**Background**

Universities and robotics developers need a walking, two-armed machine on which to test balance, control and learning software. Full-size humanoids are too heavy for one or two people to handle in an ordinary laboratory. We want a child-sized bipedal humanoid robot that arrives ready to run. Yearly volume is 1,500. It is a mid-priced product: cost matters in every piece, but not at the expense of joints that survive hard landings.

**Goals**

- 23 driven axes, shared between legs, waist and arms.
- Walk on flat indoor floors with 2 kg in each hand. The hands may be passive.
- Run for two hours at a mean draw of 210 W.
- Sense the surroundings on all sides and the floor just ahead, and carry its own computer with a wireless link.
- Let the user change the battery, and whatever wears on the floor, without tools.

**Constraints**

- At most 1.5 m tall and 40 kg ready to run, so that two people can lift it.
- Nominal 48 V supply, carried on board.
- Catching itself after a sideways push, one foot lands with 1,000 N downward and 180 N sideways.
- A stumble with empty hands puts 10 g on the upper body, fore and aft.
- No cable may show outside the limbs, where it could snag.
- The robot must hang from an overhead hoist, with its payload, during tests.
- One control on the robot itself must cut all power.
- Use is indoors and dry. No protection against water or dust is required.

**Design reasoning**

**1. What the legs and arms must hold**

I size for 35.5 kg plus 4 kg in the hands: 39.5 × 9.81 = 387 N.

- Hip roll, on one leg: the axis lies 116.5 mm from the middle, so 387 × 0.1165 = 45 N m.
- Shoulder, arm straight out: the hand is 434 mm from the roll axis, so the payload takes 2 × 9.81 × 0.434 = 8.5 N m. With the arm's own weight I estimate 13 N m.
- Hip pitch bearing, in the push landing: 1,000 N × 0.057 m + 180 N × 0.70 m = 183 N m of tilting moment.

**2. Six axes a leg, five an arm, one waist**

That makes 23. The hip has pitch, roll and yaw, then come the knee and two ankle axes. The arm has three shoulder axes, an elbow and a wrist roll. The neck is fixed, and the waist turns the head.

**3. One hollow drive in two sizes**

Cables must stay inside joints that turn up to 177° one way, so they run through the joint axes. Loops beside the joints would need less complicated drives, but would show and snag.

A single planetary stage of 22.5 to 1 in the 60 mm ring would need a sun of 60 / 21.5 = 2.8 mm, with no room for a cable. Two stages (4.5 × 5) give suns of 14 and 15 mm round a 10.8 mm bore. Strain-wave gears would save a stage, but cost more and tolerate landing shocks less well.

Nine large drives (83 mm) serve hips, knees and waist; fourteen small ones (58 mm) serve arms and ankles. After 5% gear loss:

| Drive | Motor, steady / peak | Ratio | Joint, steady / peak |
|---|---|---|---|
| Knee, hip roll | 1.6 / 6.5 N m | 22.5 | 34 N m / limited to 90 and 120 |
| Hip pitch, hip yaw, waist | 1.6 / 6.5 N m | 14.3 | 21.5 / 88 N m |
| Small | 0.6 / 1.65 N m | 16 | 9 / 25 N m |

- Hip roll needs 45 N m only while its leg carries. At half the time that is 45 / √2 = 32 N m, only 6% under 34. Steps that overlap and their peaks can use that up, so the real load cycle has to be worked out.
- The knee's steady 34 N m holds the full weight on one leg at a lever of 34 / 387 = 88 mm, with the shin leaning 17°. Its peak reaches 50°.
- Both hip pitch drives together hold the full weight 43 / 387 = 111 mm ahead of their axis.
- Hip yaw and waist turn about nearly upright axes and carry little gravity load.

One crossed roller bearing per drive takes thrust and tilting. The bearing supplier must confirm 183 N m for the 50 × 66 × 8 size, and at least 930 N × 0.29 m + 245 N × 0.18 m = 314 N m at the waist in the 10 g stumble, the second part from the 2.5 kg battery, or a larger bearing must go there.

**4. Ankle drives behind the shin**

A small drive straight on the ankle gives 25 N m, which holds the weight only 65 mm ahead of it. A large one puts nearly 0.9 kg of motor, gears and bearing at the foot. Instead, two small drives sit behind the upper shin. Each turns a 48 mm crank and a rod that acts 40 mm ahead of the pitch axis and 16 mm beside the roll axis. Together they pitch the foot: 2 × 25 × 40 / 48 = 41.7 N m before small linkage losses, rated 41.5. Opposed, they roll it with 16.5 N m.

With payload, 41.5 / 387 lets the weight move 107 mm forward, while the foot plate reaches 142 mm. The robot therefore walks flat-footed and can't rise on one loaded toe. At the ends of the pitch range it has a fifth less.

**5. Cast links that are also the drives' seats**

Links are investment-cast A356 aluminium, generally with 3 mm walls and 0.4 mm left on for machined seats. Milling from solid would start the shin from a block about 350 mm long and turn most of it into chips. Die casting would need a costly tool for every link, at 1,500 to 3,000 a year.

The shin hangs from the knee by a strap 60 × 15.5 mm, grooved for two ankle leads. About 35 mm of the groove would lie open below the knee's lid, with the leads in sight, so a bonded strip closes it. In the push landing I estimate 80 MPa in the strap and 160 MPa at the sharpest blend. Against the 165 MPa at which cast A356-T6 may yield, that leaves little margin, so this is the first piece to test. The blend must also be thickened; how far has to be worked out.

**6. A torso open on one side**

The battery, about 187 mm long and 120 mm high, would need an opening wider than the 180 mm back plate if it went in from behind. It slides in from the right, between plates 82 mm apart. That side can't carry a shear plate, so the front plate is 6.35 mm thick, against 3.04 mm for the back plate and the left side plate. All three are laser-cut 6061-T6. Cast waist and yoke join them.

A 10 g stumble on about 9.5 kg gives 930 N at the shoulders. At 1,300 N I estimate under 90 MPa in the plates, still to be tested.

**7. Energy in and out**

Thirteen lithium cells in series give 46.8 V × 9 Ah = 421 Wh, or 2.0 hours at 210 W. A full pack can't absorb braking energy, so above 58 V a chopper burns it in a 4.7 Ω resistor: 58² / 4.7 = 716 W. The resistor is rated 700 W for 1 s, so a braking burst must stay just under a second. Each limb has its own fuse.

The hanging right arm leaves only a few millimetres in front of the pack's own button. A red button on the back cover therefore cuts all power too. It opens a loop that the pack must find closed, so a broken wire also stops the robot. There are no brakes: when the supply goes, each driver board shorts its motor's windings, on the charge left in its capacitors, to slow the fall.

**8. Seeing out of a closed head**

A lidar hangs under the neck's deck and looks through black polycarbonate that passes infrared. A depth camera looks 48° down. The neck column, 26 mm wide and 36 mm behind the lidar's centre, hides about 40° to the rear, and more toward the floor. A second depth camera, 80° wide, therefore looks back through a slot in the back cover. It sees the floor only from 1.7 m on and, being 0.36 m below the lidar, things at the lidar's height only from 0.7 m on. The light ring's LED strip, 4 mm wide, hides a narrow band on each side of the visor too, and the leads of lidar and camera hide one each. The waist must turn to see there.

**9. Shoes as wearing parts**

A moulded shell on the cast foot fills a bought child's shoe, so the laces grip. A worn shoe is unlaced and replaced.

**How the pieces are made**

- Drive housings: turned 6061, stepped so that the output bearing enters from the front and gears and motor from the rear.
- Flanges, shields, rotor hubs and bearing caps: turned 7075.
- Drive covers: die-cast A380, since 13,500 large and 21,000 small ones a year carry the tools.
- Body covers: moulded PC-ABS, mostly 2 mm thick, with draft and edges that lean 3° where the mould halves shut on each other.
- Groove strips: extruded PC-ABS, cut to length.
- Face, nape, visor and light panes: moulded polycarbonate.
- Hands: moulded rubber. Pads: die-cut rubber.
- Ankle crosses: cast stainless steel. Rods: turned stainless steel.
- Bought: motors, gear sets, bearings, rod ends, battery, computer, sensors, stop button, fans, resistor and shoes.

**Order of assembly and service**

1. Build each drive on the bench. Press the rotor set on an anvil, so that no ball carries the force, and solder the windings last, through the cover.
2. Fit both hip pitch drives and the waist drive in the pelvis, then its covers.
3. Build the legs downward, threading each cable before its joint closes. Groove strips, covers and shoes follow.
4. Fit waist, front plate, yoke with shoulder drives, head, back plate with boards, fans and rear camera, then the side plate.
5. Fit the stop button in the back cover, then torso covers, handle, collar and battery, then the arms.

To change the battery, the right arm is swung clear of the hatch and the pack's latches are released by hand.

**Verdict on each target**

- 23 axes: met.
- Height 1.5 m: met, about 1.33 m in shoes. Mass 40 kg: met, 35.5 kg.
- 2 kg in each hand: missed as a continuous load at full reach, since 13 N m exceeds the shoulder's steady 9. It is under the 25 peak, so it can be held briefly. To walk, the forearms must be held level, with the load 266 mm out: at most 13 × 266 / 434 = 8 N m.
- Loaded walking: to be tested, flat-footed only.
- Two hours: to be tested. The pack's nominal energy just covers it, with no reserve for its cut-off or ageing, so it needs more than 9 Ah.
- Nominal 48 V: met, 46.8 V.
- Sensing on all sides: missed in narrow bands at the light ring and at two leads in the head, and low down behind, where the floor is hidden up to 1.7 m away, and at head height behind, up to 0.7 m away. The strip and leads must move and the rear view must widen, unless the buyer, still to be asked, agrees to turning the waist. Floor ahead: to be tested through the smoked visor. Computer and wireless: met.
- 10 g stumble: to be tested. About hip pitch it makes at least 930 N × 0.39 m + 245 N × 0.28 m = 431 N m, against 176 from both drives, so the hips give way. What their gears then bear has to be worked out. Push landing: missed at hip roll, otherwise to be tested. The landing takes 180 N × 0.67 m = 121 N m about hip roll, which with a straight leg is just over its 120 N m peak. The controller's limit must rise to 130 N m if the gear supplier agrees; the motor can give 139.
- Cables inside: met, with the strips over the grooves below the knees' lids.
- Hoist: to be tested. Either of the two lifting eyes is rated 75 kg, against 39.5 kg, but the cast yoke that holds them has yet to be proved.
- Power cut: met, by the button on the back cover. There are no brakes, so the robot sinks down and should be supported first. How much the shorted windings slow it is to be tested. In an emergency nobody can support it, so that hazard stays open: if it falls hard, hips and knees need brakes.
- Changes without tools: met.
- Indoor, dry use: met; there is no ingress rating.
- Cost: not costed; this must be done before release.

So far the controller alone limits travel at waist, hip yaw, shoulder yaw and wrist, and at hip and shoulder pitch while the limb is held out sideways. It must also keep the arms off the trunk. Those joints need fixed stops. Only about 1 mm is free between a link and its drive's cap, so where a stop can stand, and how it bears up to 88 N m and the blow, has to be worked out. Where an arm comes within 100 mm of the trunk, the controller limits its push to 100 N, to spare a trapped hand. That limit is to be tested.

The thicker shin blend, the larger pack and the fixed stops aren't in the model yet, nor are the higher hip roll limit and any larger bearing, which depend on the suppliers. Its release waits for all of these, and for the open points above.

design.py (build123d, millimetres) builds the pieces and their assembly, and ends with product, the parts list, where each made piece names the folder of its shop programs. Its other words: bodies: what moves as one, the first standing still; joins: how the copies of a body hold; joints: a tree, each at 0 in the pose drawn; loops: pins that close a linkage; couples: gears, screws, belts and cables; cables: drawn only; order: each copy with the way it comes from, and how far; show: about six seconds of the product at work; yearly: how many are made in a year; spec: the ratings, loads, sizes and flows of such a product; drives: what moves each axis; tools: tool points with their payload; balances: it walks, flies, swims or balances; tolerances: datums, sizes and fits that matter, by piece. Part 1 of 5:

FILE: design.py
"""Each link's own X points forward, Y left and Z up."""

import math
from bisect import bisect
from collections import defaultdict
from functools import cache
from itertools import accumulate
from types import SimpleNamespace as Sizes
from typing import NamedTuple

from build123d import *


X, Y, Z = Vector(1, 0, 0), Vector(0, 1, 0), Vector(0, 0, 1)
DOWNWARD = Plane((0, 0, 0), x_dir=-Z, z_dir=X)  # rows of a limb: depth, y0, y1, rear, front, fullness, widest line
UPWARD = Plane((0, 0, 0), x_dir=Z, z_dir=X)  # rows of the trunk: height, and the rest likewise
SIDE = Plane((0, 0, 0), x_dir=X, z_dir=-Y)  # outlines in x and z

# Axes
HIP_AT = (0, 64.5, -102.5)
HIP_ROLL_AT = (0, 52, -30.5)
HIP_TILT = 10
HIP_YAW_AT = (25, 0, -124)
KNEE_AT = (-78, 2, -177.5)
SHIN_LENGTH = 300
ANKLE_DROP = 17.5
SOLE_DROP = 35
SHOULDER_AT = (0, 100, 292)
SHOULDER_TILT = 16
SHOULDER_ROLL_AT = (0, 38, -14)
SHOULDER_YAW_AT = (0, 6, -103)
ELBOW_AT = (16, 0, -80.5)
WRIST_AT = (100, 2, -10)
RANGES = {"waist": (-155, 155), "hip pitch": (-154, 154), "hip roll": (-30, 170), "hip yaw": (-158, 158), "knee": (0, 165), "ankle pitch": (-50, 30), "ankle roll": (-15, 15),
          "shoulder pitch": (-177, 153), "shoulder roll": (-91, 129), "shoulder yaw": (-150, 150), "elbow": (-60, 120), "wrist roll": (-113, 113)}  # of the left side, from upright
STRIDE = {"waist": 4,
          "left hip pitch": -16, "left hip roll": -2, "left hip yaw": 7, "left knee": 16, "left ankle pitch": 0, "left ankle roll": 0,
          "right hip pitch": -3, "right hip roll": -1, "right hip yaw": -3, "right knee": 42, "right ankle pitch": -15, "right ankle roll": 0,
          "left shoulder pitch": 10, "left shoulder roll": 18, "left shoulder yaw": -15, "left elbow": 68, "left wrist roll": 5,
          "right shoulder pitch": 10, "right shoulder roll": -16, "right shoulder yaw": 18, "right elbow": 57, "right wrist roll": 48}
HEADING = 90
PELVIS_HEIGHT = 791.4

# Fits and walls
PRESS = 0.03  # a pressed part is so much larger than its seat
TIGHT = 0.08  # the same for a wide turned seat: twice its tolerance
SEAT = 0.008  # a shaft in a ball bearing, k5
ROLLER_SEAT = 0.02  # play of both rings of a crossed roller bearing, g5 and H7: they are bonded, and clamped by their faces
SLIP = 0.05  # a part that slides in or is bonded is so much smaller
LEAD = 0.5  # lead-in chamfers
STOCK = 0.4  # left on a casting where it is machined
WALL = 3  # cast aluminium
SHELL = 2  # moulded covers
DRAFT = 1.5
SHUT_OFF = 3  # an edge that runs along a mould's pull leans so much, for the halves to shut on each other
CORNER = SHELL / 2  # inside a moulding; outside it is one wall more
POSITION = Sizes(mill=0.02, jig=0.04, long_jig=0.07)  # zones for pairs of dowel holes, reamed in one set-up or through a jig's ground bushes
SEAM = 0.6  # between a cover and what it closes round
BOSS = 2.5  # a link's hub stands so far off its face, to clear the drive's lip
POST = Sizes(od=9.4, bore=6.2, floor=2.5, lug=8)  # screw post of a cover, for M3
SMALL_POST = Sizes(od=7, bore=4.2, floor=2)  # for M2
THREADS = {2: (0.4, 1.6, 2.4), 2.5: (0.45, 2.05, 2.9), 3: (0.5, 2.5, 3.4), 4: (0.7, 3.3, 4.5), 5: (0.8, 4.2, 5.5), 6: (1, 5, 6.6)}  # pitch, tap drill, clearance
TAPPING = Sizes(d=2.9, length=9.5, long=13, pilot=2.3, boss=6)  # screws that cut their own thread in a cover's boss
SUNK_HEAD = 2.24  # ISO 10642, times the thread
SUNK_LEAD = 6  # a countersink is bored clear so far above the head, to run out of a curved wall
DRILL_POINT = 0.3  # of a 118 degree drill, times its diameter
FAR = 400

# Drives. Stations are depths behind the output flange's face; the inside is. Bearings are (bore, outside, width); nose: the bearing cap's thread, its pitch, and its end;
# rings and stages: the output stage, then the first; encoders: the radii of the output's and the rotor's chip; tail: where the outgoing lead is soldered, as radius and angle;
# tube_steps: the diameters of the cable tube's head, of its seat in the flange, and of its seat for the magnet
LARGE = Sizes(name="Large", od=83, length=63, rim=59.5, lip=1.5, lip_bore=61, sleeve=45, head_at=44.5, side_at=15, notch=(26, 54.5), nose=(70, 1, 7.5), spanner=(3, 38.3, 3),
              bearing=(50, 66, 8), flange=9.5, collar=55, boss=56, pilot=16, pilot_height=2, circle=40, screw=4, pin=4, dowel=10, key=12,
              rings=((60, 68), (49, 53)), ring_stop=61, stages=((11, 21), (24, 28.4)), carrier=1.5, shield=(71, 2),
              front_bearing=(17, 26, 5), rear_bearing=(15, 24, 5), rear_at=39, hub_seat=13.8, shaft_bore=10.8, tube=(10.2, 0.6), tube_steps=(12, 10.5, 9.7), tube_end=54.3,
              stator=(54, 75), stack_at=30.5, stack=20, coil=3.5, rotor_bore=44, drum=(1.5, 30.5), web=1.2,
              rotor_magnet=(34, 44, 2.5), output_magnet=(19, 2), encoders=(10.8, 22), board_at=56, board=1.6, board_hole=16, guide=(0.8, 0.6, 1.2), board_screws=21, bridges=(21.5, 28),
              socket=27, tail=(15, -58), window=((0, 0, 10), (8, -13, 7), (31, -6, 2), (31, 14, 2), (12, 14, 2)), cable=4, phase_pin=1.8, solder=6.4)
SMALL = Sizes(name="Small", od=58, length=53, rim=49.5, lip=1.2, lip_bore=47.5, sleeve=32, head_at=31.6, side_at=11, notch=(15, 45.5), nose=(55, 0.75, 6.5), spanner=(1.6, 26.5, 2),
              bearing=(40, 51, 5), flange=6.5, collar=44, boss=44, pilot=10, pilot_height=1.5, circle=22, screw=3, pin=2.5, dowel=8, key=10,
              rings=((37, 43), (30, 33.5)), ring_stop=38, stages=((7.7, 13.7), (16.2, 20.2)), carrier=1.2, shield=(47, 1.5),
              front_bearing=(12, 21, 5), rear_bearing=(10, 19, 5), rear_at=30.5, hub_seat=9.2, shaft_bore=6.6, tube=(6.2, 0.6), tube_steps=(8, 6.5, 5.7), tube_end=45.3,
              stator=(35, 50), stack_at=22.5, stack=20, coil=2.5, rotor_bore=26, drum=(1.2, 28.5), web=0.8,
              rotor_magnet=(24, 30, 2), output_magnet=(14, 1.6), encoders=(7.9, 15), board_at=47, board=1.2, board_hole=10, guide=(0.6, 0.5, 1), board_screws=15.5, bridges=(13.5, 18),
              socket=17, tail=(9.3, 0), window=((0, 0, 7), (12, -7.2, 2), (19, -7.2, 2), (19, 7.2, 2), (12, 7.2, 2)), cable=3, phase_pin=1.3, solder=5)
GEARS = {"Slow": (LARGE, 4.5, 5), "Fast": (LARGE, 4.5, 3.18), "Small": (SMALL, 3.56, 4.5)}  # the two stages' ratios
FLANGE_SCREWS = range(30, 360, 60)
CARRIER_PINS = (60, 180, 300)
DIAMOND = (0.4, 0.8)  # half diagonals, in diameters: those pins bear on two lands that face round the circle, so all three go in, and none has play
SIDE_SCREWS = (45, 90, 135, 225, 270, 315)
COVER_SCREWS = (45, 135, 225, 315)
CAP_SCREWS = (90, 180, 270)
BOARD_SCREWS = (90, 270)
PHASES = (125, 180, 235)  # the windings' three pins
THERMISTOR = Sizes(angle=73, pitch=2.54, pin=0.8)  # the two pins of the sensor in the windings
PLANETS = 4  # in each stage; at peak torque the flanks bear 1420 MPa in the large drives and 1300 in the small
RING_PIN_DEPTH = 0.65  # two pins key the bonded ring gear to the housing, and enter it by so many diameters
KEY = Sizes(angle=180, play=0.4)  # the longer of them stands proud: in a link's keyway it clocks the drive, and stops it under the screws' holes
STATOR_PIN = Sizes(d=2, length=5, depth=1.3, at=4)  # it clocks the stator, so that the windings' pins meet the board
THREAD_RELIEF = 1.5
CAP_GAP = 0.2  # the bearing stands so far out of the housing, for the cap to bear on it
NIP = 0.15  # and so far over the flange's face, for the link's hub to bear on it: twice what its width may fall short
TUBE_HEAD = 0.8
MAGNET = Sizes(room=0.6, edge=0.1)  # the output encoder's: its room in the rotor hub, and the break on its edges. It runs 0.8 from its chip
ANKLE_TAIL = (15.5, 42)  # on a large board, the two fused outlets by which a knee feeds the ankle drives
SHAFT_COLLAR = 1.2
CUP_WALL = 1.2  # of the shield, round the first stage
NECK_WALL = 1.5  # and round the rotor's bearings
HUB_FLATS = 8  # the rotor drives the sun shaft by an octagon, hub_seat across its flats, pressed home with retaining compound
RIM_THREAD = 6
COVER = Sizes(top=1.5, ledge=1.6, boss=5, pocket=4.6)
GAP_PAD = Sizes(arc=144, over=1.1)  # it spans the three bridges, and is squeezed down to their transistors' height
LINER = Sizes(wall=0.3, proud=0.3)
MOTOR = Sizes(gap=0.6, slots=18, poles=20)
BREAK = 0.2  # on the edges of bought rings
TOOTH_ROOM = 0.3  # the gear set's wheels are drawn plain, so far inside their pitch circles

# Pelvis
HIP_FACE = 65.5  # the pitch drives' flanges, from the middle
WAIST_FACE = 5
PELVIS = Sizes(rib=35, throat=76, post_y=54, post_z=-43, post_x=10, window=(15.5, -120, -46), slot=(3.5, -132))
PELVIS_ROWS = [(23, 65.5, -58, 58, 3.2), (45, 66, -62, 62, 3.2), (62, 63, -63, 63, 3.3), (85, 56, -62, 62, 3.6), (152, 50, -58, 58, 4)]

# Hip pitch link, about the roll axis: a sleeve, and two corners (y, z, radius) that carry the face toward the pelvis
HIP = Sizes(flange=25, rear=-23, straight=8, front=29.5, top=(-42.5, 62, 6), low=(-42.5, -4, 6), fall=13, plate=5.5, socket=137, post=(-42.3, 59.5), access=7.6)
HIP_CAP_ROWS = [(-23, 45, -42.5, 62), (-29, 44.8, -42.3, 60.5), (-35, 44.5, -41.5, 55), (-41, 44.1, -39.5, 44)]  # x, sleeve radius, upper corner
HIP_CAP = Sizes(crown=(80, 70, -46), sink=1.6)

# Hip roll link and its cover
ROLL = Sizes(back=30.5, split=42, collar=-74, plate=8.5, under=44, rib_y=25.5, rib=((33, -56), (63, -56), (60, -25), (42, 14), (33, 14)), posts=((38.5, -40), (33, 16)), window=(45, 15, -69, -54))
ROLL_ROWS = [(-41, 42, 10, 70, (2.3, 4)), (25, 44, 0, 73, (2.3, 3.2)), (52, 45.3, -19, 74, (2.2, 2.5)), (80, 45.5, -20, 74, (2.1, 2.5)), (123, 45.5, -20, 72.5, (2.1, 2.5))]

# Thigh, about the knee axis
THIGH = Sizes(split=42, plate=8.5, rim=4, pad=33, ring=49, faces=(-17, 16), socket=45, gusset=(30, 43, 6), box=(22, 132), window=(-27, 33, 54), posts=((35.5, 158), (27.5, 62)), trough=7.6, blend=(28.5, 13),
              spine=(6, ((40, -8), (48, -8), (56, 25), (62, 70), (41, 128), (40, 128))), ribs=(26.5, ((5, 178), (72, 190), (72, 182), (41, 105), (40, 105), (40, 132), (15, 132))))
THIGH_ROWS = [(-202, 45, -3, 93.5, (2.1, 2.1)), (-178, 44, 2, 93, (2.1, 2.3)), (-150, 40, 11.5, 91, (2.2, 3)), (-120, 36.5, 19.5, 86.5, (2.3, 3.6)), (-90, 34.5, 27.5, 80, (2.4, 4)),
              (-55, 33, 27.5, 71, (2.5, 4)), (-20, 32.5, 25, 62, (2.6, 4)), (6, 32, 25, 57.5, (2.6, 4))]
KNEE_CLAMP = Sizes(angle=132, slit=1.6, radius=45.3, seat=5, ys=(-8.5, 7.5), pocket=8, thread=10)
KNEE_LUG = Sizes(radius=47.2, angles=(186, 194), thick=3.2, end=-29, way=(60, 0, 11))  # it stands from the ring, beside the cap; way: the circle toward which the shin cover's opening widens for it
KNEE_CAP = Sizes(outline=((0, 0, 44.8), (41, 0, 10.5)), base=32, height=38, edge=8, notch=(7, 11))
KNEE_DISC = Sizes(radius=36, lid=26, seat=27, height=8, edge=3, post=20.5, angles=(30, 150))

# Shin, about the knee axis
CALF_X, CALF_ZS, CALF_FACE = -12, (-83, -144), 22  # the ankle drives, and their flanges from the middle
SHIN = Sizes(plate=(17, 32.5), strap=(30, -62), blend=20, edge=2.5, fall=((32.5, -65), (27, -95)), floor=6.5, pocket=24.3, channel=(7.6, 23.3, 3), web=16, sleeve=32.5, lip=(30.5, -150.5),
             split=2, lug=(4, 12, 3.5), posts=((28, -48), (-27, -173)), way=(-31, 6), waist=12,
             fork=13.2, fork_top=13, hollow=(-13, 7), calf_posts=10.5, socket=122)
GROOVE_STRIP = Sizes(half=6.5, high=4, wall=1.5, room=4.5, span=(27, 59))  # over the strap's groove, from the knee's lid to the calf cover
SHIN_ROWS = [(162, 23, -34, 13, 4), (185, 22.5, -28, 14, 4), (215, 19.5, -21, 13, 4), (255, 19, -17.5, 11, 4.5), (312, 19, -16.5, 11, 5)]
SHIN_COVER_ROWS = [(7, 35, -20, 57.5, 3.4), (50, 37, -20, 56, 4.2), (145, 37, -20, 54, 4.8), (172, 36.3, -20, 53, 4.8), (186, 32.5, -20, 52.5, 4.8), (200, 25, -20, 52, 5)]
CALF = Sizes(radius=36, half=37.3, edge=12, top=-54, notch=-61.5, seat=2, seams=((-150, 30, (-134, -119)), (-73, 19, (-93, -68))), groove=0.5)  # seams: the centre and radius of an arc, and the heights that it spans

# Ankle and foot
CRANK = Sizes(length=48, plate=7, root=16, tip=7, high=9.2, step=(16, 24), boss=12)
FOOT_ARM, FOOT_RISE, ROD_Y = 40, 9.5, 16  # the rods' lower balls, from the roll axis
ROD_END = Sizes(bore=6, width=10, neck=8.4, ball=12.7, eye=(18, 6), shank=(10, 30), thread=12, engaged=9, threaded=15, nut=(10, 3))  # its necked ball tilts 20 degrees, for the ankle's 15 of roll
ROD_WASHER = (6.4, 12, 1.6)  # it spreads the ball's clamping force over the casting
ROD_SEAT = ROD_Y - ROD_END.width / 2 - ROD_WASHER[2]
ROD_D = 7
CROSS = Sizes(od=16, half=12, web=9)
ANKLE_PIN, BUSH = 8, Sizes(od=10, length=7.5, flange=15, wall=1)
FOOT = Sizes(outline=((-36, 0, 28), (108, 0, 34)), pad=3, plate=4, rim=3, upright=(13.2, 20, 9), post=7, seat=9, spine_half=4.5, spine=((-58, -29), (128, -29), (128, -25), (66, -12), (45, -4), (13.2, -4), (13.2, -19), (-13.2, -19), (-13.2, -10), (-24, -10), (-58, -24)))
SHOE_WELT = -23
SHOE_ROWS = [(-76, -37, 37, -47, 27, (2.8, 6)), (-25, -37.5, 37.5, -47, 29, (2.7, 6)), (30, -40, 40, -47, 35, (2.5, 6)), (70, -44, 44, -47, 19, (2.3, 6)), (105, -45.5, 45.5, -46.5, 5, (2.3, 6)), (166, -44, 44, -43, -3, (2.3, 6))]
SHOE = Sizes(ends=((37, "z"), (46, "z")), mouth=((-44, 0, 24), (48, 0, 31)), wall=3, tab=(13, 3, ((0, -21), (1.7, 10), (9, 56))), laces=(range(88, 113, 12), 32, 3, 1.2, 20))  # laces: where they cross; their length, width, height and slant
FOOT_SHELL = Sizes(play=0.2, top=14, window=(-30, 77, -2), posts=((-42, 14), (92, 15)), seat=-12)

# Torso
WAIST = Sizes(skirt=((44, 10), (40.5, 11), (39, 20), (37.5, 21), (36.5, 30)), column=32, shoulder=34, plate=6.5, tray=(117, 121), half=50, lug=(41, 114), low=(28, 70), outrigger=(72, 114), pin=(22, 114), window=(16, 76, 106), button=(39, 22))
FRAME = Sizes(half=41, sheet=3.04, front=6.35, lug=11, pin=(4, 10, 7), outline=((-45, 67, 6), (45, 67, 6), (*WAIST.outrigger, 8), (82, 165, 8), (82, 250, 8), (64, 321, 8), (-64, 321, 8), (-82, 250, 8), (-82, 165, 8)),
              windows=(((-62, -24), (160, 232)), ((24, 62), (160, 232))), catch=((-76, -68), (176, 196)))
SIDE_PLATE = Sizes(seats=(79, 88.5), screws=(33, (131, 238.5)), edge=6.5, bevel=6, corner=6, window=(12, (162, 202), 8))  # seats: the ledges on waist and yoke that it is screwed to
YOKE = Sizes(flange=-3, floor=25, bridge=(326, 330), half=66, top=(60, 322), low=(80, 251), cover=(22, 322), eye=(73, 330), keeper=(75, 79, 241.6), web=((44, 327), (80, 327), (80, 312), (44, 300)),
             slot=(-15, 7), tab=(4, 23, 351), collar=(8, 19, 345), neck=(7, 341), pad=(4, 341.5, 9), pins=(334.5, 347.5), pin=(2.5, 8, 5))
TORSO_ROWS = [(52, 63, -56, 60, 4), (80, 77, -62, 66, 4.2), (110, 92, -67, 71, 4.5), (135, 103, -69, 73, 4.5), (160, 106, -70, 74, 4.5), (222, 108.5, -70, 75, 4.5), (236, 109, -70, 80, 4.5),
              (262, 110, -70, 80, 4.5), (292, 103, -69, 77, 4.5), (322, 94, -67, 70, 4.5), (338, 90, -64, 64, 4.5)]
TORSO = Sizes(edges=(5, 9), neck=(26, 30), bosses=((34, 316), (41, 73)), access=7, lower=(46, 66), cored=(19.5, 10), port=(300, 6.5, 3), vents=(range(-40, 41, 20), 6, 313.5, 4), plate_gap=1.8)
HANDLE = Sizes(half=70, zs=(312, 332), xs=(-96, -90), pad=(52, -68), leg=14, pocket=(10, 4))  # 22 behind the bar for the fingers
BATTERY = Sizes(half=40, ys=(-112, 78), zs=(121, 241), barb=3, rails=(0.7, 72, (126, 228), 8), button=(12, 218), lamps=range(160, 200, 10), grip=(24, 130, 142))
PLUG = Sizes(ys=(78, 88), zs=(166, 198), screws=(172, 192))
STOP = Sizes(at=(-22, 172), seat=69.6, panel=2, body=22, depth=13, head=(30, 6), nut=(27, 3))  # the stop button, in the flat of the back cover
POWER_BOARD = Sizes(size=(112, 60), z=154, screws=(50, 26), spacer=(6, 5), thickness=1.6, peg=(13.5, 3), data=(40, 31, 16))  # data: the sockets of the left arm, the right arm and the computer, along the upper edge
COMPUTER = Sizes(size=(96, 58, 17), z=219, screws=(53, 22), ear=3)
FAN = Sizes(size=40, thick=10, pitch=32, y=22, z=277)
SPEAKER = Sizes(size=(44, 30, 16), z=297, screws=27, ear=3)
MICROPHONES = Sizes(size=(60, 8, 2), z=276)
IMU = Sizes(size=(22, 22, 10), z=200, screws=15, ear=3, pins=8, pin=(2, 5, 3))
RESISTOR = Sizes(size=(49, 15, 15), z=140, screws=(19.8, 10.7), ear=3)
THERMAL_FUSE = Sizes(size=(16, 9, 5), wire=1.5)
WIRE = 1  # a single lead of a fan or of the face lights
ARM_WAY = (48.6, 277)  # where an arm's cable passes the yoke
PLUG_WAY = (16, 8)  # a slot that passes a small drive's plug
LEG_WAY = (6.4, 99)  # where a leg's cable passes its grommet
GROMMET = Sizes(spots=((51, 277), (8.3, 99)), hole=12, bore=8, od=16, flange=2, panel=3)  # in the back plate, for arms and legs
TIE = Sizes(wide=2.5, thick=1, head=(5, 4.7, 3.6), at=3.4)  # on each limb's cable, behind its grommet: a pull from the limb doesn't reach the plug
WASHER = (3.2, 7, 0.5)
EYE = Sizes(thread=6, length=13, base=(13, 4), neck=6.5, ring=(18, 32), boss=20, slot=(17.5, 4.5))  # a swivel eye: its base is tightened by the hexagon, and its ring then turned into line with the covers' slot

# Neck and head
COLLAR_ROWS = [(338.4, 68, -55, 55, 2.5), (346, 58, -48, 48, 2.4), (356, 41, -37, 37, 2.2), (364, 30, -29, 29, 2), (372, 25.5, -25.5, 25.5, 2)]
HEAD_ROWS = [(372.6, 25, -25, 31, 2.1), (381, 29, -29, 45, 2.2), (393, 35.5, -36, 55, 2.2), (420, 47, -49, 65, (2.4, 2.2)), (445, 53, -58, 70, (2.5, 2.2)), (466, 56, -61, 71.5, (2.5, 2.2)), (484, 56.5, -61, 71, (2.5, 2.2)), (502, 53.5, -58, 67, (2.5, 2.2))]
CROWN_ROWS = [(462, 59.5, -65, 74, (2.4, 2.2)), (472, 59, -64.5, 73.5, (2.4, 2.2)), (530, 58.3, -63.5, 72.5, (2.4, 2.2))]
HEAD = Sizes(rim=481, tilt=13, dome=48, ears=(39, 456), nape=(8, 392), crown=(-12, 46), cored=24)
FACE = Sizes(outline=((0, 413, 29), (23, 444, 26), (33, 473, 17), (-33, 473, 17), (-23, 444, 26)), ring=5.5, bar=(37, 466, 2.2), depth=12, level=45, flare=20, relief=(2.5, 0.45, 1.5))
NECK = Sizes(half=13, deck=(476, 480), outline=((-14, 330.3), (-4, 330.3), (-4, 402), (-35, 436), (-35, 478), (-43, 478), (-43, 432), (-14, 400)), plan=((-44, 49), 34, 8), nose=(43, 469), tilt=48)
LIDAR = Sizes(x=1, side=65, body=35, dome=25, screws=(24, 18))
CAMERA = Sizes(size=(72, 14, 10), screws=31)
REAR_CAMERA = Sizes(z=83, slot=(27, 7.5))  # on the back plate; slot: in the back cover, as wide as its view
LEDS = Sizes(size=(60, 4, 2), ring=(4, 1.6))  # the bar's strip, and the width and thickness of the ring's

# Shoulder: the pitch link about its own axis, the roll link and its covers about the roll axis
PITCH = Sizes(half=27, flange=25.5, neck=(27, 30), plate=5, access=5.8, socket=150, hollow=(16.5, 14))
SHOULDER = Sizes(flange=-110, plate=9.5, pocket=29.5, cheek=(22.5, 18), lugs=(20, 21, -52), way=(4.4, -48), groove=35.2, gap=27.7, slot=(-18, 26, -53), window=(-16, 11, -65.5, -53),
                 plan=((27.7, 21), (31, 21), (35.3, 15), (38.6, 6.5)), heel=((39, -41), (32.3, -60), (32.3, -70), (39, -70)), gusset=((28, -39), (28, -55), (2, -55), (2, -53), (22, -46)), gusset_ys=((-1, 3.5), (8.5, 22)))
CHEEK = [(27, 32.5), (34, 32), (40, 28.5), (43.5, 22), (45, 15)]  # x, radius
SKIRT_ROWS = [(0, -30, 30, -41.6, 41.6, 3, 0), (20, -30, 36, -42, 42, 2.8, 0), (45, -29.5, 41, -41.6, 41.6, 2.5, 0), (58, -29.2, 41.2, -39.3, 39.3, 2.3, 0), (67, -28.8, 40.8, -35.5, 35.5, 2.1, 0)]

# Upper arm, about the yaw axis
ARM_ROWS = [(9.5, -31.5, 31.5, -31.5, 31.5, 2, 0), (25, -30, 30, -30, 31, 2.2, 0), (45, -26.5, 25.5, -25, 30, 2.8, 0), (62, -24.3, 22.3, -17, 28, 4, 0), (78, -23.5, 21.5, -13, 28, 5, 0)]
ARM = Sizes(plate=5, faces=(-24, 22.2), facet=((25, -14), (7, -49)), room=(20, 14.5, -12, -60), window=(-19.5, 18, -64), blend=-36, socket=112.5, way=(38, 7), sweep=36, access=6)
ELBOW_CAP = Sizes(outline=((0, 0, 31.7), (36.5, 0, 7)), base=45.4, height=12, edge=5, notch=None)
PAD = Sizes(half=22.5, span=(1, 37), corner=4, thick=3)

# Forearm about the elbow axis, wrist and hand about the wrist's axis
FOREARM = Sizes(plate=(23.5, 29.5), groove=(28.5, 4), hub=5, outline=((0, 0, 27), (50, -10, 21)), pocket=15.5, slot=(26, 43, 7), sleeve=(43.5, 66), apron=24, floor=25, socket=36, lug=(7, 47), pin=(2, 5, 3))
FOREARM_CLAMP = Sizes(slit=1.6, radius=35, seat=5, xs=(51, 60), thread=8.5)
FOREARM_LID = Sizes(outline=((0, 0, 27), (28, 0, 14.5)), height=5.5, edge=4, spots=((-16, 13), (-16, -13)))
WRIST = Sizes(outline=((28.5, 2.5), (28.5, 8), (26.5, 35), (21.6, 86), (21, 86), (21, 99.5), (20.5, 100)), bore=18, plate=5, groove=(22.5, 30), screw=93)
HAND_ROWS = [(86, 26, -26, 26, 2), (97, 25.5, -25.5, 25.5, 2), (108, 22, -28, 28, 2.2), (130, 18, -38, 38, 2.6), (152, 15, -41, 41, 3), (176, 12, -41, 41, 3.2)]
HAND = Sizes(knuckle=166, curl=55, finger=19, fingers=((-30.3, 46), (-10.1, 60), (10.1, 66), (30.3, 58)), thumb=((116, 0, 20), (172, -14, 58), 24, 19), core=(7, 15, 150), seat=24.5, socket=41)  # the socket is stretched over the wrist

# Ranges are the controller's. Near their ends a limb can meet the trunk or another limb, and the controller must keep it clear.
# Ratings: N m at the joint, steady and at peak, after 5% lost in the gears; degrees a second. The controller limits knee and hip roll to these peaks.
# The ankle's are what two small drives give through cranks and rods, for one axis at a time and with the foot level; at either end of the pitch range they give a fifth less.
RATINGS = {"hip pitch": (21.5, 88), "hip roll": (34, 120), "hip yaw": (21.5, 88), "waist": (21.5, 88), "knee": (34, 90), "ankle pitch": (15, 41.5), "ankle roll": (6, 16.5), "arm": (9, 25)}
SPEEDS = {"Fast": 1830, "Slow": 1150, "Small": 2120}
PAYLOAD = 2


# ---------------------------------------------------------------- Shapes that the pieces are built from


def section(x, y0, y1, z0, z1, n, mid, slope, side, tilt):
    """The outline across X at x: y0 to y1 wide at height mid, z0 to z1 high. n: 2 an ellipse, 3 full, 6 nearly square; (above, below) if they differ. Both halves lean in from mid by slope, and along X by tilt."""
    y, half, edges = (y0 + y1) / 2, (y1 - y0) / 2, []
    for high, power in zip((z1 - mid, z0 - mid), n):
        lean = min(slope * abs(high), 0.6 * half)
        turns = [k * math.pi / 400 for k in range(401)]
        rise = [abs(math.sin(t)) ** (2 / power) if 0 < k < 400 else 0 for k, t in enumerate(turns)]
        fine = [(x + tilt * abs(high) * r, y + (half - lean * r) * math.copysign(abs(math.cos(t)) ** (2 / power), math.cos(t)), mid + high * r) for t, r in zip(turns, rise)]
        run = [0, *accumulate(map(math.dist, fine, fine[1:]))]
        spots = [(bisect(run, s := run[-1] * k / 12) - 1, s) for k in range(1, 12)]
        between = [Vector(fine[i]) + (Vector(fine[i + 1]) - Vector(fine[i])) * ((s - run[i]) / (run[i + 1] - run[i])) for i, s in spots]
        ways = [Vector(way * tilt * abs(high), -lean, way * high).normalized() * (run[-1] / 12) for way in (1, -1)]
        edges.append(Edge.make_spline([Vector(fine[0]), *between, Vector(fine[-1])], ways, parameters=list(range(13)), scale=False))
    return Wire([edges[side < 0], Edge.make_line((x, y0, mid), (x, y1, mid))] if side else edges)


def rounded(row, depth, how):
    """Rows that close an end over depth: a "dome", a barrel about "y" or "z", a "keel" that narrows too, or "flat" with an edge of that radius."""
    x, y0, y1, z0, z1, n, mid = row
    y, out = (y0 + y1) / 2, []
    for f in (0.12, 0.2, 0.3, 0.4, 0.5, 0.6, 0.7, 0.8, 0.87, 0.93, 0.97, 0.99, 1):
        fy, fz = {"dome": (f, f), "y": (1, f), "keel": (1 - 0.4 * math.sqrt(1 - f * f), f), "z": (f, 1 - (1 - f) ** 4 * 1.3), "flat": (1, 1)}[how]
        edge = abs(depth) * (1 - f) * (how == "flat")
        out.append((x + depth * (1 - math.sqrt(1 - f * f)), y + (y0 - y) * fy + edge, y + (y1 - y) * fy - edge, mid + (z0 - mid) * fz + edge, mid + (z1 - mid) * fz - edge, n, mid))
    return out


def even(rows):
    """Rows at even steps, on curves that pass through the given ones and never overshoot them."""
    flat = [(*r[:5], *(r[5] if isinstance(r[5], tuple) else (r[5], r[5])), r[6]) for r in rows]
    steps = [math.hypot(b[0] - a[0], max(abs(v - u) for u, v in zip(a[1:5], b[1:5]))) for a, b in zip(flat, flat[1:])]
    rates = [[(v - u) / h for u, v in zip(a, b)] for a, b, h in zip(flat, flat[1:], steps)]
    slopes = [rates[0], *([2 * p * q / (p + q) if p * q > 0 else 0 for p, q in zip(a, b)] for a, b in zip(rates, rates[1:])), rates[-1]]
    out, count = [], min(max(round(sum(steps) / 9), 14), 36)
    for i in range(count):
        s, k = i * sum(steps) / (count - 1), 0
        while k < len(steps) - 1 and s > steps[k]:
            s, k = s - steps[k], k + 1
        t, h = s / steps[k], steps[k]
        r = [(1 + 2 * t) * (1 - t) ** 2 * a + t * (1 - t) ** 2 * h * p + t * t * (3 - 2 * t) * b + t * t * (t - 1) * h * q for a, b, p, q in zip(flat[k], flat[k + 1], slopes[k], slopes[k + 1])]
        out.append((*r[:5], (r[5], r[6]), r[7]))
    return out


def skin(rows, at, wall=0.0, start=None, end=None, side=0, draft=DRAFT, rims=0):
    """A smooth solid along at's X through rows (x, y0, y1, z0, z1, n, mid). start, end: (depth, how) closes that end.
    With wall: the room inside, which runs 1 past an open end. side: 1 or -1 gives only the half above or below mid, and a room then reaches 1 past mid."""
    def near(some, k):
        return some[max(k - 1, 0)], some[min(k + 1, len(some) - 1)]

    def slope(a, b, i):
        return (b[i] - a[i]) / (b[0] - a[0])

    rows = [(r[0], *(r[i] + wall * math.hypot(1, slope(*near(rows, k), i)) * (1 if i % 2 else -1) for i in range(1, 5)), *r[5:]) for k, r in enumerate(rows)]
    for way, how in ((1, start), (-1, end)):
        first, *rest = rows[::way]
        first = (first[0] + way * (wall if how else -bool(wall)), *first[1:])
        rows = ((rounded(first, way * max(how[0] - wall, 1), how[1]) if how else [first]) + rest)[::way]
    rows = [(*r[:6], r[6] - side * bool(wall)) for r in even(rows)]
    steep = [min(math.hypot(1, max(abs(slope(*near(rows, k), i)) for i in (1, 2))), 4) for k in range(len(rows))]
    lean = math.tan(math.radians(draft))
    first, last = (bool(side) * (lean if how else math.tan(math.radians(rims))) for how in (start, end))  # a half shell's closed ends have draft too, and its open ends by rims
    tilts = [first - (first + last) * (r[0] - rows[0][0]) / (rows[-1][0] - rows[0][0]) for r in rows]
    return Solid.make_loft([at * section(*r, lean * s, side, tilt) for r, s, tilt in zip(rows, steep, tilts)])


def centred(rows, mid=0, y=0):
    """Rows (x, half width, rear, front, n) of a shape that is the same on both sides of y."""
    return [(x, y - half, y + half, rear, front, n, mid) for x, half, rear, front, n in rows]


def polar(r, degrees):
    return r * math.cos(math.radians(degrees)), r * math.sin(math.radians(degrees))


def rod(d, at, along, start, end, d_end=None):
    """A cylinder or cone on the line through at, from start to end along it."""
    plane = Plane(Vector(at) + Vector(along) * start, z_dir=along)
    return Solid.make_cylinder(d / 2, end - start, plane) if d_end is None else Solid.make_cone(d / 2, d_end / 2, end - start, plane)


def drafted(d, at, along, start, end, draft=1):
    """A cone that widens from d by the draft; a negative draft narrows it."""
    return rod(d, at, along, start, end, d + 2 * (end - start) * math.tan(math.radians(draft)))


def block(xs=(-FAR, FAR), ys=(-FAR, FAR), zs=(-FAR, FAR)):
    return Solid.make_box(*(max(v) - min(v) for v in (xs, ys, zs)), Plane((min(xs), min(ys), min(zs))))


def both(half):
    return -half, half


def hull(plane, circles, inset=0):
    """The outline round circles (u, v, r), listed anticlockwise."""
    circles = [(u, v, r - inset) for u, v, r in circles]
    if len(circles) == 1:
        return plane * Wire.make_circle(circles[0][2], Plane((*circles[0][:2], 0)))
    pairs = list(zip(circles, circles[1:] + circles[:1]))
    normals = [math.degrees(math.atan2(b[1] - a[1], b[0] - a[0]) - math.acos((a[2] - b[2]) / math.dist(a[:2], b[:2]))) for a, b in pairs]
    edges = []
    for (a, b), before, after in zip(pairs, normals[-1:] + normals, normals):
        on_a = [Vector(a[:2]) + Vector(polar(a[2], angle)) for angle in (before, before + (after - before) % 360 / 2, after)]
        edges += [Edge.make_three_point_arc(*on_a), Edge.make_line(on_a[2], Vector(b[:2]) + Vector(polar(b[2], after)))]
    return plane * Wire(edges)


def prism(plane, circles, start, end, inset=0):
    return Solid.extrude(Face(hull(plane.offset(start), circles, inset)), plane.z_dir * (end - start))


def slab(plane, corners, start, end):
    return Solid.extrude(Face(plane.offset(start) * Wire.make_polygon(corners)), plane.z_dir * (end - start))


def tapered(plane, circles, levels, inset=0, ruled=True):
    """A loft through the hull of circles at each level (height, how far in)."""
    return Solid.make_loft([hull(plane.offset(h), circles, inset + more) for h, more in levels], ruled)


def corners(u, v, r):
    """Circles at the corners of a rounded rectangle from u[0] to u[1] and v[0] to v[1]."""
    return [(u[0] + r, v[0] + r, r), (u[1] - r, v[0] + r, r), (u[1] - r, v[1] - r, r), (u[0] + r, v[1] - r, r)]


def rise(run):
    """Of a face that leans by SHUT_OFF."""
    return run * math.tan(math.radians(SHUT_OFF))


def gabled(half, low, high):
    """An outline across a seam at u = 0, whose two long edges lean away from it."""
    return [(-half, low), (0, low - rise(half)), (half, low), (half, high), (0, high + rise(half)), (-half, high)]


def seam_hole(d, at, along, start, end):
    """A round opening across a seam at x = 0. It is a little pointed there, so that its edge leans."""
    r, tip = d / 2, (d / 2 - 1) / math.cos(math.radians(2 * SHUT_OFF))
    return prism(Plane(at, X, along), [(0, 0, r), (0, tip, 1), (0, 0, r), (0, -tip, 1)], start, end)


def cup(plane, circles, height, radius, wall=0):
    """A cap that stands on plane, drafted, with a round top edge; with wall, the room inside it."""
    below = bool(wall)
    with BuildPart() as cap:
        extrude(Face(hull(plane.offset(-below), circles, wall)), height - wall + below, dir=plane.z_dir, taper=1)
        fillet(cap.faces().sort_by(Axis(plane.origin, plane.z_dir))[-1].edges(), radius - wall)
    return cap.part


def turned(outline):
    """A solid of revolution about Z from an outline of (radius, z)."""
    return Solid.revolve(Face(Plane.XZ * Wire.make_polygon(outline)), 360, Axis.Z)


class Blank(NamedTuple):
    """A casting or moulding before it is machined: its outside, the rooms that cores form, and the trims that the cavity forms."""
    outer: Solid
    rooms: dict
    trims: tuple = ()

    def mirrored(self):
        return Blank(self.outer.mirror(Plane.XZ), {name: room.mirror(Plane.XZ) for name, room in self.rooms.items()}, tuple(trim.mirror(Plane.XZ) for trim in self.trims))


def flipped(v, side):
    return Vector(Vector(v).X, side * Vector(v).Y, Vector(v).Z)


def sided(plane, side):
    return Plane(flipped(plane.origin, side), flipped(plane.x_dir, side), flipped(plane.z_dir, side))


class Hole(NamedTuple):
    """kind: "drill", "ream", "tap" (d is the thread) or "sunk" (for a countersunk screw of thread d, whose head's top lies at at)."""
    kind: str
    at: Vector
    along: Vector
    d: float
    depth: float

    def on(self, side):
        return self._replace(at=flipped(self.at, side), along=flipped(self.along, side))

    @property
    def drill(self):
        """Diameter of the drill, and the depth of its full diameter."""
        if self.kind == "tap":
            return THREADS[self.d][1], self.depth + 2 * THREADS[self.d][0]
        return THREADS[self.d][2] if self.kind == "sunk" else self.d, self.depth

    @property
    def rim(self):
        return round(self.d * SUNK_HEAD + 0.3, 1)

    def cutter(self):
        d, depth = self.drill
        mouth = [(d / 2, 0)]
        if self.kind == "tap":
            mouth = [(self.d / 2, 0), (self.d / 2, self.depth), (d / 2, self.depth)]
        if self.kind == "sunk":
            head, rim = self.d * SUNK_HEAD / 2, self.rim / 2
            mouth = [(rim, -SUNK_LEAD), (rim, head - rim), (d / 2, head - d / 2)]
        return Plane(self.at, z_dir=self.along) * turned([(0, mouth[0][1]), *mouth, (d / 2, depth), (0, depth + d * DRILL_POINT)])


class Bore(NamedTuple):
    """A bored seat: its mouth, the way in, its diameter and depth."""
    at: Vector
    along: Vector
    d: float
    depth: float

    def on(self, side):
        return self._replace(at=flipped(self.at, side), along=flipped(self.along, side))

    def cast(self):
        return rod(self.d - 2 * STOCK, self.at, self.along, -FAR / 4, self.depth)

    def cutter(self):
        r = self.d / 2
        return Plane(self.at, z_dir=self.along) * turned([(0, -LEAD), (r + 2 * LEAD, -LEAD), (r, LEAD), (r, self.depth), (0, self.depth)])


class Hub(NamedTuple):
    """Where a link is bolted to a drive's flange. plane: the flange's face, Z into the link; plate: the thickness under the screws' heads."""
    drive: Sizes
    plane: Plane
    plate: float

    def on(self, side):
        return self._replace(plane=sided(self.plane, side))

    def cast(self, height=BOSS + 1, flare=None):
        return rod(self.drive.boss, self.plane.origin, self.plane.z_dir, -STOCK, height, flare and self.drive.boss + 2 * flare)

    def pilot(self):
        """It centres the link, and is the cable's way."""
        return Bore(self.plane.origin, self.plane.z_dir, self.drive.pilot, self.plate + LEAD)

    def holes(self):
        """The dowel, and six screws."""
        s, at, way = self.drive, self.plane.from_local_coords, self.plane.z_dir
        screws = [Hole("drill", at(polar(s.circle / 2, a)), way, THREADS[s.screw][2], self.plate + LEAD) for a in FLANGE_SCREWS]
        return [Hole("ream", at((s.circle / 2, 0)), way, s.pin + 0.02, self.plate + LEAD), *screws]

    def cutter(self):
        return rod(self.drive.boss + 2, self.plane.origin, self.plane.z_dir, -1, 0) + [hole.cutter() for hole in (self.pilot(), *self.holes())]


class Mount(NamedTuple):
    """Where a link holds a drive. plane: the flange's face, Z out of the drive, X toward its socket; angles: of the screws through the sleeve;
    thicker: how much higher than usual their heads lie, for all or for each."""
    drive: Sizes
    plane: Plane
    angles: tuple
    thicker: float = 0

    def on(self, side):
        return self._replace(plane=sided(self.plane, side), angles=tuple(side * a for a in self.angles))

    def bore(self, mouth, floor):
        """The seat between two stations along the drive's axis."""
        way = self.plane.z_dir
        return Bore(self.plane.origin + way * mouth, way * math.copysign(1, floor - mouth), self.drive.od, abs(floor - mouth))

    def holes(self):
        s, at = self.drive, self.plane.from_local_coords
        radii = [s.head_at + more for more in (self.thicker if isinstance(self.thicker, tuple) else [self.thicker] * len(self.angles))]
        return [Hole("sunk", at((*polar(r, a), -s.side_at)), self.plane.origin - at(polar(1, a)), s.screw, r - s.od / 2 + 1) for r, a in zip(radii, self.angles)]

    def keyway(self, mouth):
        """Cast, from a station along the axis to the drive's key"""
        s, r = self.drive, (self.drive.pin + KEY.play) / 2
        return self.plane * prism(ring_pin_planes(s)[1], [(0, 0, r), (mouth + s.side_at, 0, r)], s.pin, s.key + KEY.play / 2)


def remove(*shapes):
    """Cuts shapes from the part that is being built."""
    add(list(shapes), mode=Mode.SUBTRACT)


def machine(*features):
    remove(*(feature.cutter() for feature in features))


def form(blank):
    """Starts a part as it leaves its mould."""
    add(blank.outer)
    for cut in (*blank.rooms.values(), *blank.trims):
        remove(cut)


def posts(spots, way, height, size=POST, screw=3):
    """Screw posts that stand at spots and rise along way to a cover's wall: their bodies, and the counterbored holes in them."""
    bodies = [drafted(size.od, at, way, 0, height) for at in spots]
    holes = [drafted(size.bore, at, way, size.floor, height + 2) + rod(THREADS[screw][2], at, way, -LEAD, size.floor + 1) for at in spots]
    return bodies, holes


def bosses(spots, way, height, cored):
    """Bosses for tapping screws: their bodies, and the pilot holes, which are cored down to the wall."""
    return [drafted(TAPPING.boss, at, way, 0, height, 0.6) for at in spots], [drafted(TAPPING.pilot, at, way, -LEAD, cored, -0.6) for at in spots]


def tapped(spots, way, d=3, depth=7):
    return [Hole("tap", Vector(at), Vector(way), d, depth) for at in spots]


def twin(part):
    """The piece for the right side."""
    with BuildPart() as right:
        add(part)
        mirror(about=Plane.XZ, mode=Mode.REPLACE)
    return right.part


# ---------------------------------------------------------------- The drives: one build in two sizes


def rim_radius(s):
    return (s.od + s.stator[1]) / 4


def phase_radius(s):
    return (s.stator[0] + s.shield[0]) / 4


def web_at(s):
    return s.stack_at + s.stack


def front_at(s):
    """The rotor's front bearing."""
    return s.stages[1][1] + 0.1 + SHAFT_COLLAR


def seat_at(s):
    """The shoulder that the rotor hub is pressed against."""
    return s.rear_at + s.rear_bearing[2] + 0.7


def hub_end(s):
    return web_at(s) + s.web + LEAD


def magnet_at(s):
    """The cable tube's shoulder for the output encoder's magnet."""
    return s.tube_end - s.output_magnet[1]


def shaft_end(s):
    return magnet_at(s) - MAGNET.room


def thermistor_pins(s):
    return [Vector(polar(phase_radius(s), THERMISTOR.angle)) + Vector(polar(v, THERMISTOR.angle + 90)) for v in both(THERMISTOR.pitch / 2)]


def housing_outline(s):
    """Outside from front to rear, and inside from rear to front. The output bearing goes in from the front, and gears and motor from the rear."""
    r, bore, shield, ring, race = (s.od - SLIP) / 2, s.stator[1] / 2, s.shield[0] / 2, s.rings[0][1] / 2, (s.bearing[1] + ROLLER_SEAT) / 2
    (nose, pitch, end), ring_at, gear_end = s.nose, s.stages[0][0], s.stages[1][0]
    outside = [(nose / 2 - LEAD, -CAP_GAP), (nose / 2, -CAP_GAP - LEAD), (nose / 2, THREAD_RELIEF - end), (nose / 2 - 0.8 * pitch, THREAD_RELIEF - end), (nose / 2 - 0.8 * pitch, -end),
               (r - 0.3, -end), (r, -end - 0.3), (r, LEAD - s.rim), (r - LEAD, -s.rim)]
    rear = [(bore + 0.3, -s.rim), (bore, 0.3 - s.rim), (bore, -s.stack_at), (shield + 0.3, -s.stack_at), (shield, 0.3 - s.stack_at), (shield, -gear_end),
            (ring + 0.3, -gear_end), (ring, 0.3 - gear_end), (ring, -ring_at), (s.ring_stop / 2, -ring_at)]
    shoulder = [(s.ring_stop / 2, -s.flange - 0.3), (s.lip_bore / 2, -s.flange - 0.3)] * (s.ring_stop < s.lip_bore)
    return outside, rear, [*shoulder, (s.lip_bore / 2, -s.bearing[2]), (race, -s.bearing[2]), (race, -CAP_GAP - 0.3), (race + 0.3, -CAP_GAP)]


def ring_pin_planes(s):
    """At each pin's inner end, with Z outward; the second is the key."""
    return [Plane((*polar(s.rings[0][1] / 2 - RING_PIN_DEPTH * s.pin, a), -s.side_at), Z, polar(1, a)) for a in (0, KEY.angle)]


def stator_pin_plane(s):
    return Plane((s.stator[1] / 2 - STATOR_PIN.depth, 0, -s.stack_at - STATOR_PIN.at), Z, X)


def housing_holes(s):
    """Tapped holes in the rear rim; tapped holes, and the pins of ring gear and stator, round the side."""
    wall = (s.od - s.rings[0][1]) / 2
    rim = [Hole("tap", Vector(*polar(rim_radius(s), a), -s.rim), Z, 2, RIM_THREAD) for a in (*COVER_SCREWS, *CAP_SCREWS)]
    side = [Hole("tap", Vector(*polar(s.od / 2, a), -s.side_at), -Vector(polar(1, a)), s.screw, wall + 2) for a in SIDE_SCREWS]
    pins = [Hole("ream", Vector(*polar(s.od / 2, a), -s.side_at), -Vector(polar(1, a)), s.pin - 0.02, wall + 1) for a in (0, KEY.angle)]
    return rim, [*side, *pins, Hole("ream", Vector(s.od / 2, 0, stator_pin_plane(s).origin.Z), -X, STATOR_PIN.d - 0.02, (s.od - s.stator[1]) / 2 + 1)]


def housing(s):
    with BuildPart() as part:
        with BuildSketch(Plane.XZ):
            Polygon(*sum(housing_outline(s), [])[::-1], align=None)
        revolve(axis=Axis.Z)
        remove(block((0, s.od), both(s.notch[0] / 2), (-s.notch[1], -s.length)))  # the cable turns in here
        machine(*sum(housing_holes(s), []))
    return part.part


def bearing_cap_outline(s):
    r, thread, end = (s.od - SLIP) / 2, s.nose[0] / 2, 0.3 - s.nose[2]
    outside = [(r - LEAD, s.lip), (r, s.lip - LEAD), (r, end)]
    return outside, [(thread + 0.3, end), (thread, end + 0.3), (thread, -THREAD_RELIEF), (thread + 0.1, -THREAD_RELIEF), (thread + 0.1, 0), (s.lip_bore / 2, 0), (s.lip_bore / 2, s.lip)]


def bearing_cap_holes(s):
    """For a pin spanner."""
    d, r, depth = s.spanner
    return [Hole("drill", Vector(*polar(r, a), s.lip), -Z, d, depth) for a in COVER_SCREWS]

def bearing_cap(s):
    """Screwed onto the housing's nose, it clamps the output bearing's outer ring; the link's hub clamps the inner one."""
    with BuildPart() as part:
        with BuildSketch(Plane.XZ):
            Polygon(*sum(bearing_cap_outline(s), [])[::-1], align=None)
        revolve(axis=Axis.Z)
        machine(*bearing_cap_holes(s))
    return part.part


def flange_outline(s):
    pilot, seat, bore = (s.pilot - SLIP) / 2, (s.bearing[0] - ROLLER_SEAT) / 2, s.tube_steps[1] / 2
    outside = [(pilot - 0.3, s.pilot_height), (pilot, s.pilot_height - 0.3), (pilot, -NIP), (seat - LEAD, -NIP), (seat, -NIP - LEAD), (seat, -s.bearing[2]), (s.collar / 2, -s.bearing[2]), (s.collar / 2, -s.flange)]
    return outside, [(bore, -s.flange), (bore, s.pilot_height - 0.3), (bore + 0.3, s.pilot_height)]


def flange_holes(s):
    screws = [Hole("tap", Vector(*polar(s.circle / 2, a), -NIP), -Z, s.screw, s.flange + 1.5) for a in FLANGE_SCREWS]
    return screws + [Hole("ream", Vector(*polar(s.circle / 2, a), -NIP), -Z, s.pin - 0.02, s.flange + 1) for a in (0, *CARRIER_PINS)]


def flange(s):
    with BuildPart() as part:
        with BuildSketch(Plane.XZ):
            Polygon(*sum(flange_outline(s), [])[::-1], align=None)
        revolve(axis=Axis.Z)
        machine(*flange_holes(s))
    return part.part


def shield_outline(s):
    r, cup_in, front, rear = (s.shield[0] + TIGHT) / 2, s.rings[1][1] / 2 + 0.1, s.front_bearing[1] / 2, s.rear_bearing[1] / 2
    face, floor, step, end = -s.stages[1][0], -s.stages[1][1] - 0.3, -front_at(s) - s.front_bearing[2], -s.rear_at - s.rear_bearing[2]
    outside = [(r - 0.3, face), (r, face - 0.3), (r, face - s.shield[1]), (cup_in + CUP_WALL, face - s.shield[1]), (cup_in + CUP_WALL, LEAD - s.stack_at),
               (front + NECK_WALL, LEAD - s.stack_at), (front + NECK_WALL, step - 1), (rear + NECK_WALL, step - 1), (rear + NECK_WALL, end + 0.3), (rear + NECK_WALL - 0.3, end)]
    inside = [(rear, end), (rear, step - 0.3), (rear + 0.3, step), (front, step), (front, floor - 0.3), (front + 0.3, floor), (cup_in, floor), (cup_in, face - 0.3), (cup_in + 0.3, face)]
    return outside, inside


def shield(s):
    """It shuts the gear room, whose first stage lies within the windings' head; its neck carries both of the rotor's bearings."""
    with BuildPart() as part:
        with BuildSketch(Plane.XZ):
            Polygon(*sum(shield_outline(s), [])[::-1], align=None)
        revolve(axis=Axis.Z)
    return part.part


def hub_outline(s):
    (wall, start), r, web, pilot, bore = s.drum, (s.rotor_bore - SLIP) / 2, -web_at(s), (s.rotor_magnet[0] - SLIP) / 2, s.hub_seat / 2 - 0.1
    outside = [(r - 0.3, -start), (r, -start - 0.3), (r, web), (r + 1.5, web), (r + 1.5, web - s.web), (pilot, web - s.web), (pilot, -hub_end(s))]
    room = s.output_magnet[0] / 2 + MAGNET.room
    recess = [(room, -hub_end(s)), (room, -shaft_end(s))]
    return outside, recess, [(bore, -shaft_end(s)), (bore, -seat_at(s) - 0.2), (bore + 0.2, -seat_at(s)), (r - wall, -seat_at(s)), (r - wall, -start)]


def rotor_hub(s):
    with BuildPart() as part:
        with BuildSketch(Plane.XZ):
            Polygon(*sum(hub_outline(s), [])[::-1], align=None)
        revolve(axis=Axis.Z)
        with BuildSketch():
            RegularPolygon(s.hub_seat / 2, HUB_FLATS, major_radius=False)
        extrude(amount=-s.length, mode=Mode.SUBTRACT)
    return part.part


def tube_outline(s):
    """Outside from rear to front, and inside from front to rear."""
    (head, seat, step), r, top = s.tube_steps, s.tube[0] / 2, s.pilot_height + TUBE_HEAD
    outside = [(step / 2, -s.tube_end), (step / 2, -magnet_at(s)), (r, -magnet_at(s)), (r, -s.flange), ((seat + PRESS) / 2, 1 - s.flange), ((seat + PRESS) / 2, s.pilot_height), (head / 2, s.pilot_height), (head / 2, top)]
    return outside, [(r - s.tube[1], top), (r - s.tube[1], -s.tube_end)]


def cable_tube(s):
    """It is pressed into the flange up to its head, keeps the cable off the rotor, and carries the output encoder's magnet on a shoulder."""
    with BuildPart() as part:
        with BuildSketch(Plane.XZ):
            Polygon(*sum(tube_outline(s), []), align=None)
        revolve(axis=Axis.Z)
    return part.part


@cache
def drive_cover_blank(name):
    s = GEARS[name][0]
    r, spigot, ledge, top = s.od / 2 - 0.2, s.stator[1] / 2 - 0.1, -s.board_at - s.board, -s.length
    with BuildPart() as outer:
        with BuildSketch(Plane.XZ):
            Polygon((0, top), (r - LEAD, top), (r - 0.1, top + LEAD), (r, -s.rim), (spigot, -s.rim), (spigot - 0.05, ledge), (0, ledge), align=None)
        revolve(axis=Axis.Z)
    bosses_in = [drafted(COVER.boss, polar(s.board_screws, a), -Z, -ledge, s.length, 3) for a in BOARD_SCREWS]
    room = drafted(2 * (spigot - COVER.ledge), (0, 0), -Z, -ledge, s.length - COVER.top, -5) - bosses_in
    pockets = [Rot(0, 0, a) * tapered(Plane.XY, [(rim_radius(s), 0, COVER.pocket / 2), (s.od / 2 + 4, 0, COVER.pocket / 2 + 1)], [(top - 1, -0.1), (top + 2, 0)]) for a in COVER_SCREWS]  # the screws' heads lie flush
    slot = [(rim_radius(s), 0, THREADS[2][2] / 2), (s.od / 2 + 4, 0, THREADS[2][2] / 2 + 0.1)]  # open to the outside, where a hole would leave too thin a wall
    holes = [Rot(0, 0, a) * tapered(Plane.XY, slot, [(top - 1, -0.1), (-s.rim, 0)]) for a in (*COVER_SCREWS, *CAP_SCREWS)]
    levels, half = [(top - 1, -0.3), (ledge, 0)], s.notch[0] / 2
    window = tapered(Plane.XY, s.window, levels) + tapered(Plane.XY, corners((s.socket, s.od / 2 + 4), both(half), 2), levels)  # for the sockets, their plugs and both leads
    solder = [tapered(Plane.XY, [(*polar(phase_radius(s), a), s.solder / 2)], [(top - 1, -0.1), (ledge, 0)]) for a in (*PHASES, THERMISTOR.angle)]  # the iron reaches the windings' pins here
    return Blank(outer.part, {"inside": room}, (*pockets, *holes, window, *solder))


def drive_cover_holes(s):
    return [Hole("tap", Vector(*polar(s.board_screws, a), -s.board_at - s.board), -Z, 2, s.length - s.board_at) for a in BOARD_SCREWS]


def drive_cover(name):
    with BuildPart() as part:
        form(drive_cover_blank(name))
        machine(*drive_cover_holes(GEARS[name][0]))
    return part.part


def driver_board(s):
    """Inverter, controller and both encoders. The encoders' side is z = 0."""
    with BuildPart() as part:
        with BuildSketch():
            Circle(s.stator[1] / 2 - LEAD)
            Circle(s.board_hole / 2, mode=Mode.SUBTRACT)
            with Locations([polar(s.board_screws, a) for a in BOARD_SCREWS]):
                Circle(1.1, mode=Mode.SUBTRACT)
            with Locations([polar(phase_radius(s), a) for a in PHASES]):
                Circle(s.phase_pin / 2 + 0.1, mode=Mode.SUBTRACT)
            with Locations([flipped(at, -1) for at in thermistor_pins(s)]):
                Circle(THERMISTOR.pin / 2 + 0.1, mode=Mode.SUBTRACT)
        extrude(amount=s.board)
    return part.part


def make_large_housing():
    return housing(LARGE)


def make_small_housing():
    return housing(SMALL)


def make_large_bearing_cap():
    return bearing_cap(LARGE)


def make_small_bearing_cap():
    return bearing_cap(SMALL)


def make_large_flange():
    return flange(LARGE)


def make_small_flange():
    return flange(SMALL)


def make_large_shield():
    return shield(LARGE)


def make_small_shield():
    return shield(SMALL)


def make_large_rotor_hub():
    return rotor_hub(LARGE)


def make_small_rotor_hub():
    return rotor_hub(SMALL)


def make_large_cable_tube():
    return cable_tube(LARGE)


def make_small_cable_tube():
    return cable_tube(SMALL)


def make_large_drive_cover():
    return drive_cover("Fast")


def make_small_drive_cover():
    return drive_cover("Small")


def make_large_driver_board():
    return driver_board(LARGE)


def make_small_driver_board():
    return driver_board(SMALL)


# Bought parts of the drives


def make_ring(bore, od, front, width, edge=BREAK):
    with BuildPart() as part:
        with BuildSketch(Plane.XY.offset(-front)):
            Circle(od / 2)
            Circle(bore / 2, mode=Mode.SUBTRACT)
        extrude(amount=-width)
        chamfer(part.edges().filter_by(GeomType.CIRCLE), edge)
    return part.part


def make_roller_ring(s, outer):
    """One ring of the crossed roller bearing; the rollers are the ridge on the inner one."""
    bore, od, width = s.bearing
    pitch, roller, mid = (bore + od) / 4, width / 5, -width / 2
    if outer:
        outline = [(pitch + 0.25, 0), (pitch + 0.25, mid + roller), (pitch + 0.25 + roller, mid), (pitch + 0.25, mid - roller), (pitch + 0.25, -width), (od / 2, -width), (od / 2, 0)]
    else:
        outline = [(bore / 2, 0), (bore / 2, -width), (pitch - 0.25, -width), (pitch - 0.25, mid - roller), (pitch + 0.15, mid - roller), (pitch + 0.15 + roller, mid), (pitch + 0.15, mid + roller), (pitch - 0.25, mid + roller), (pitch - 0.25, 0)]
    with BuildPart() as part:
        with BuildSketch(Plane.XZ):
            Polygon(*outline, align=None)
        revolve(axis=Axis.Z)
        chamfer(part.edges().filter_by(GeomType.CIRCLE).group_by(SortBy.RADIUS)[-outer], BREAK)
    return part.part
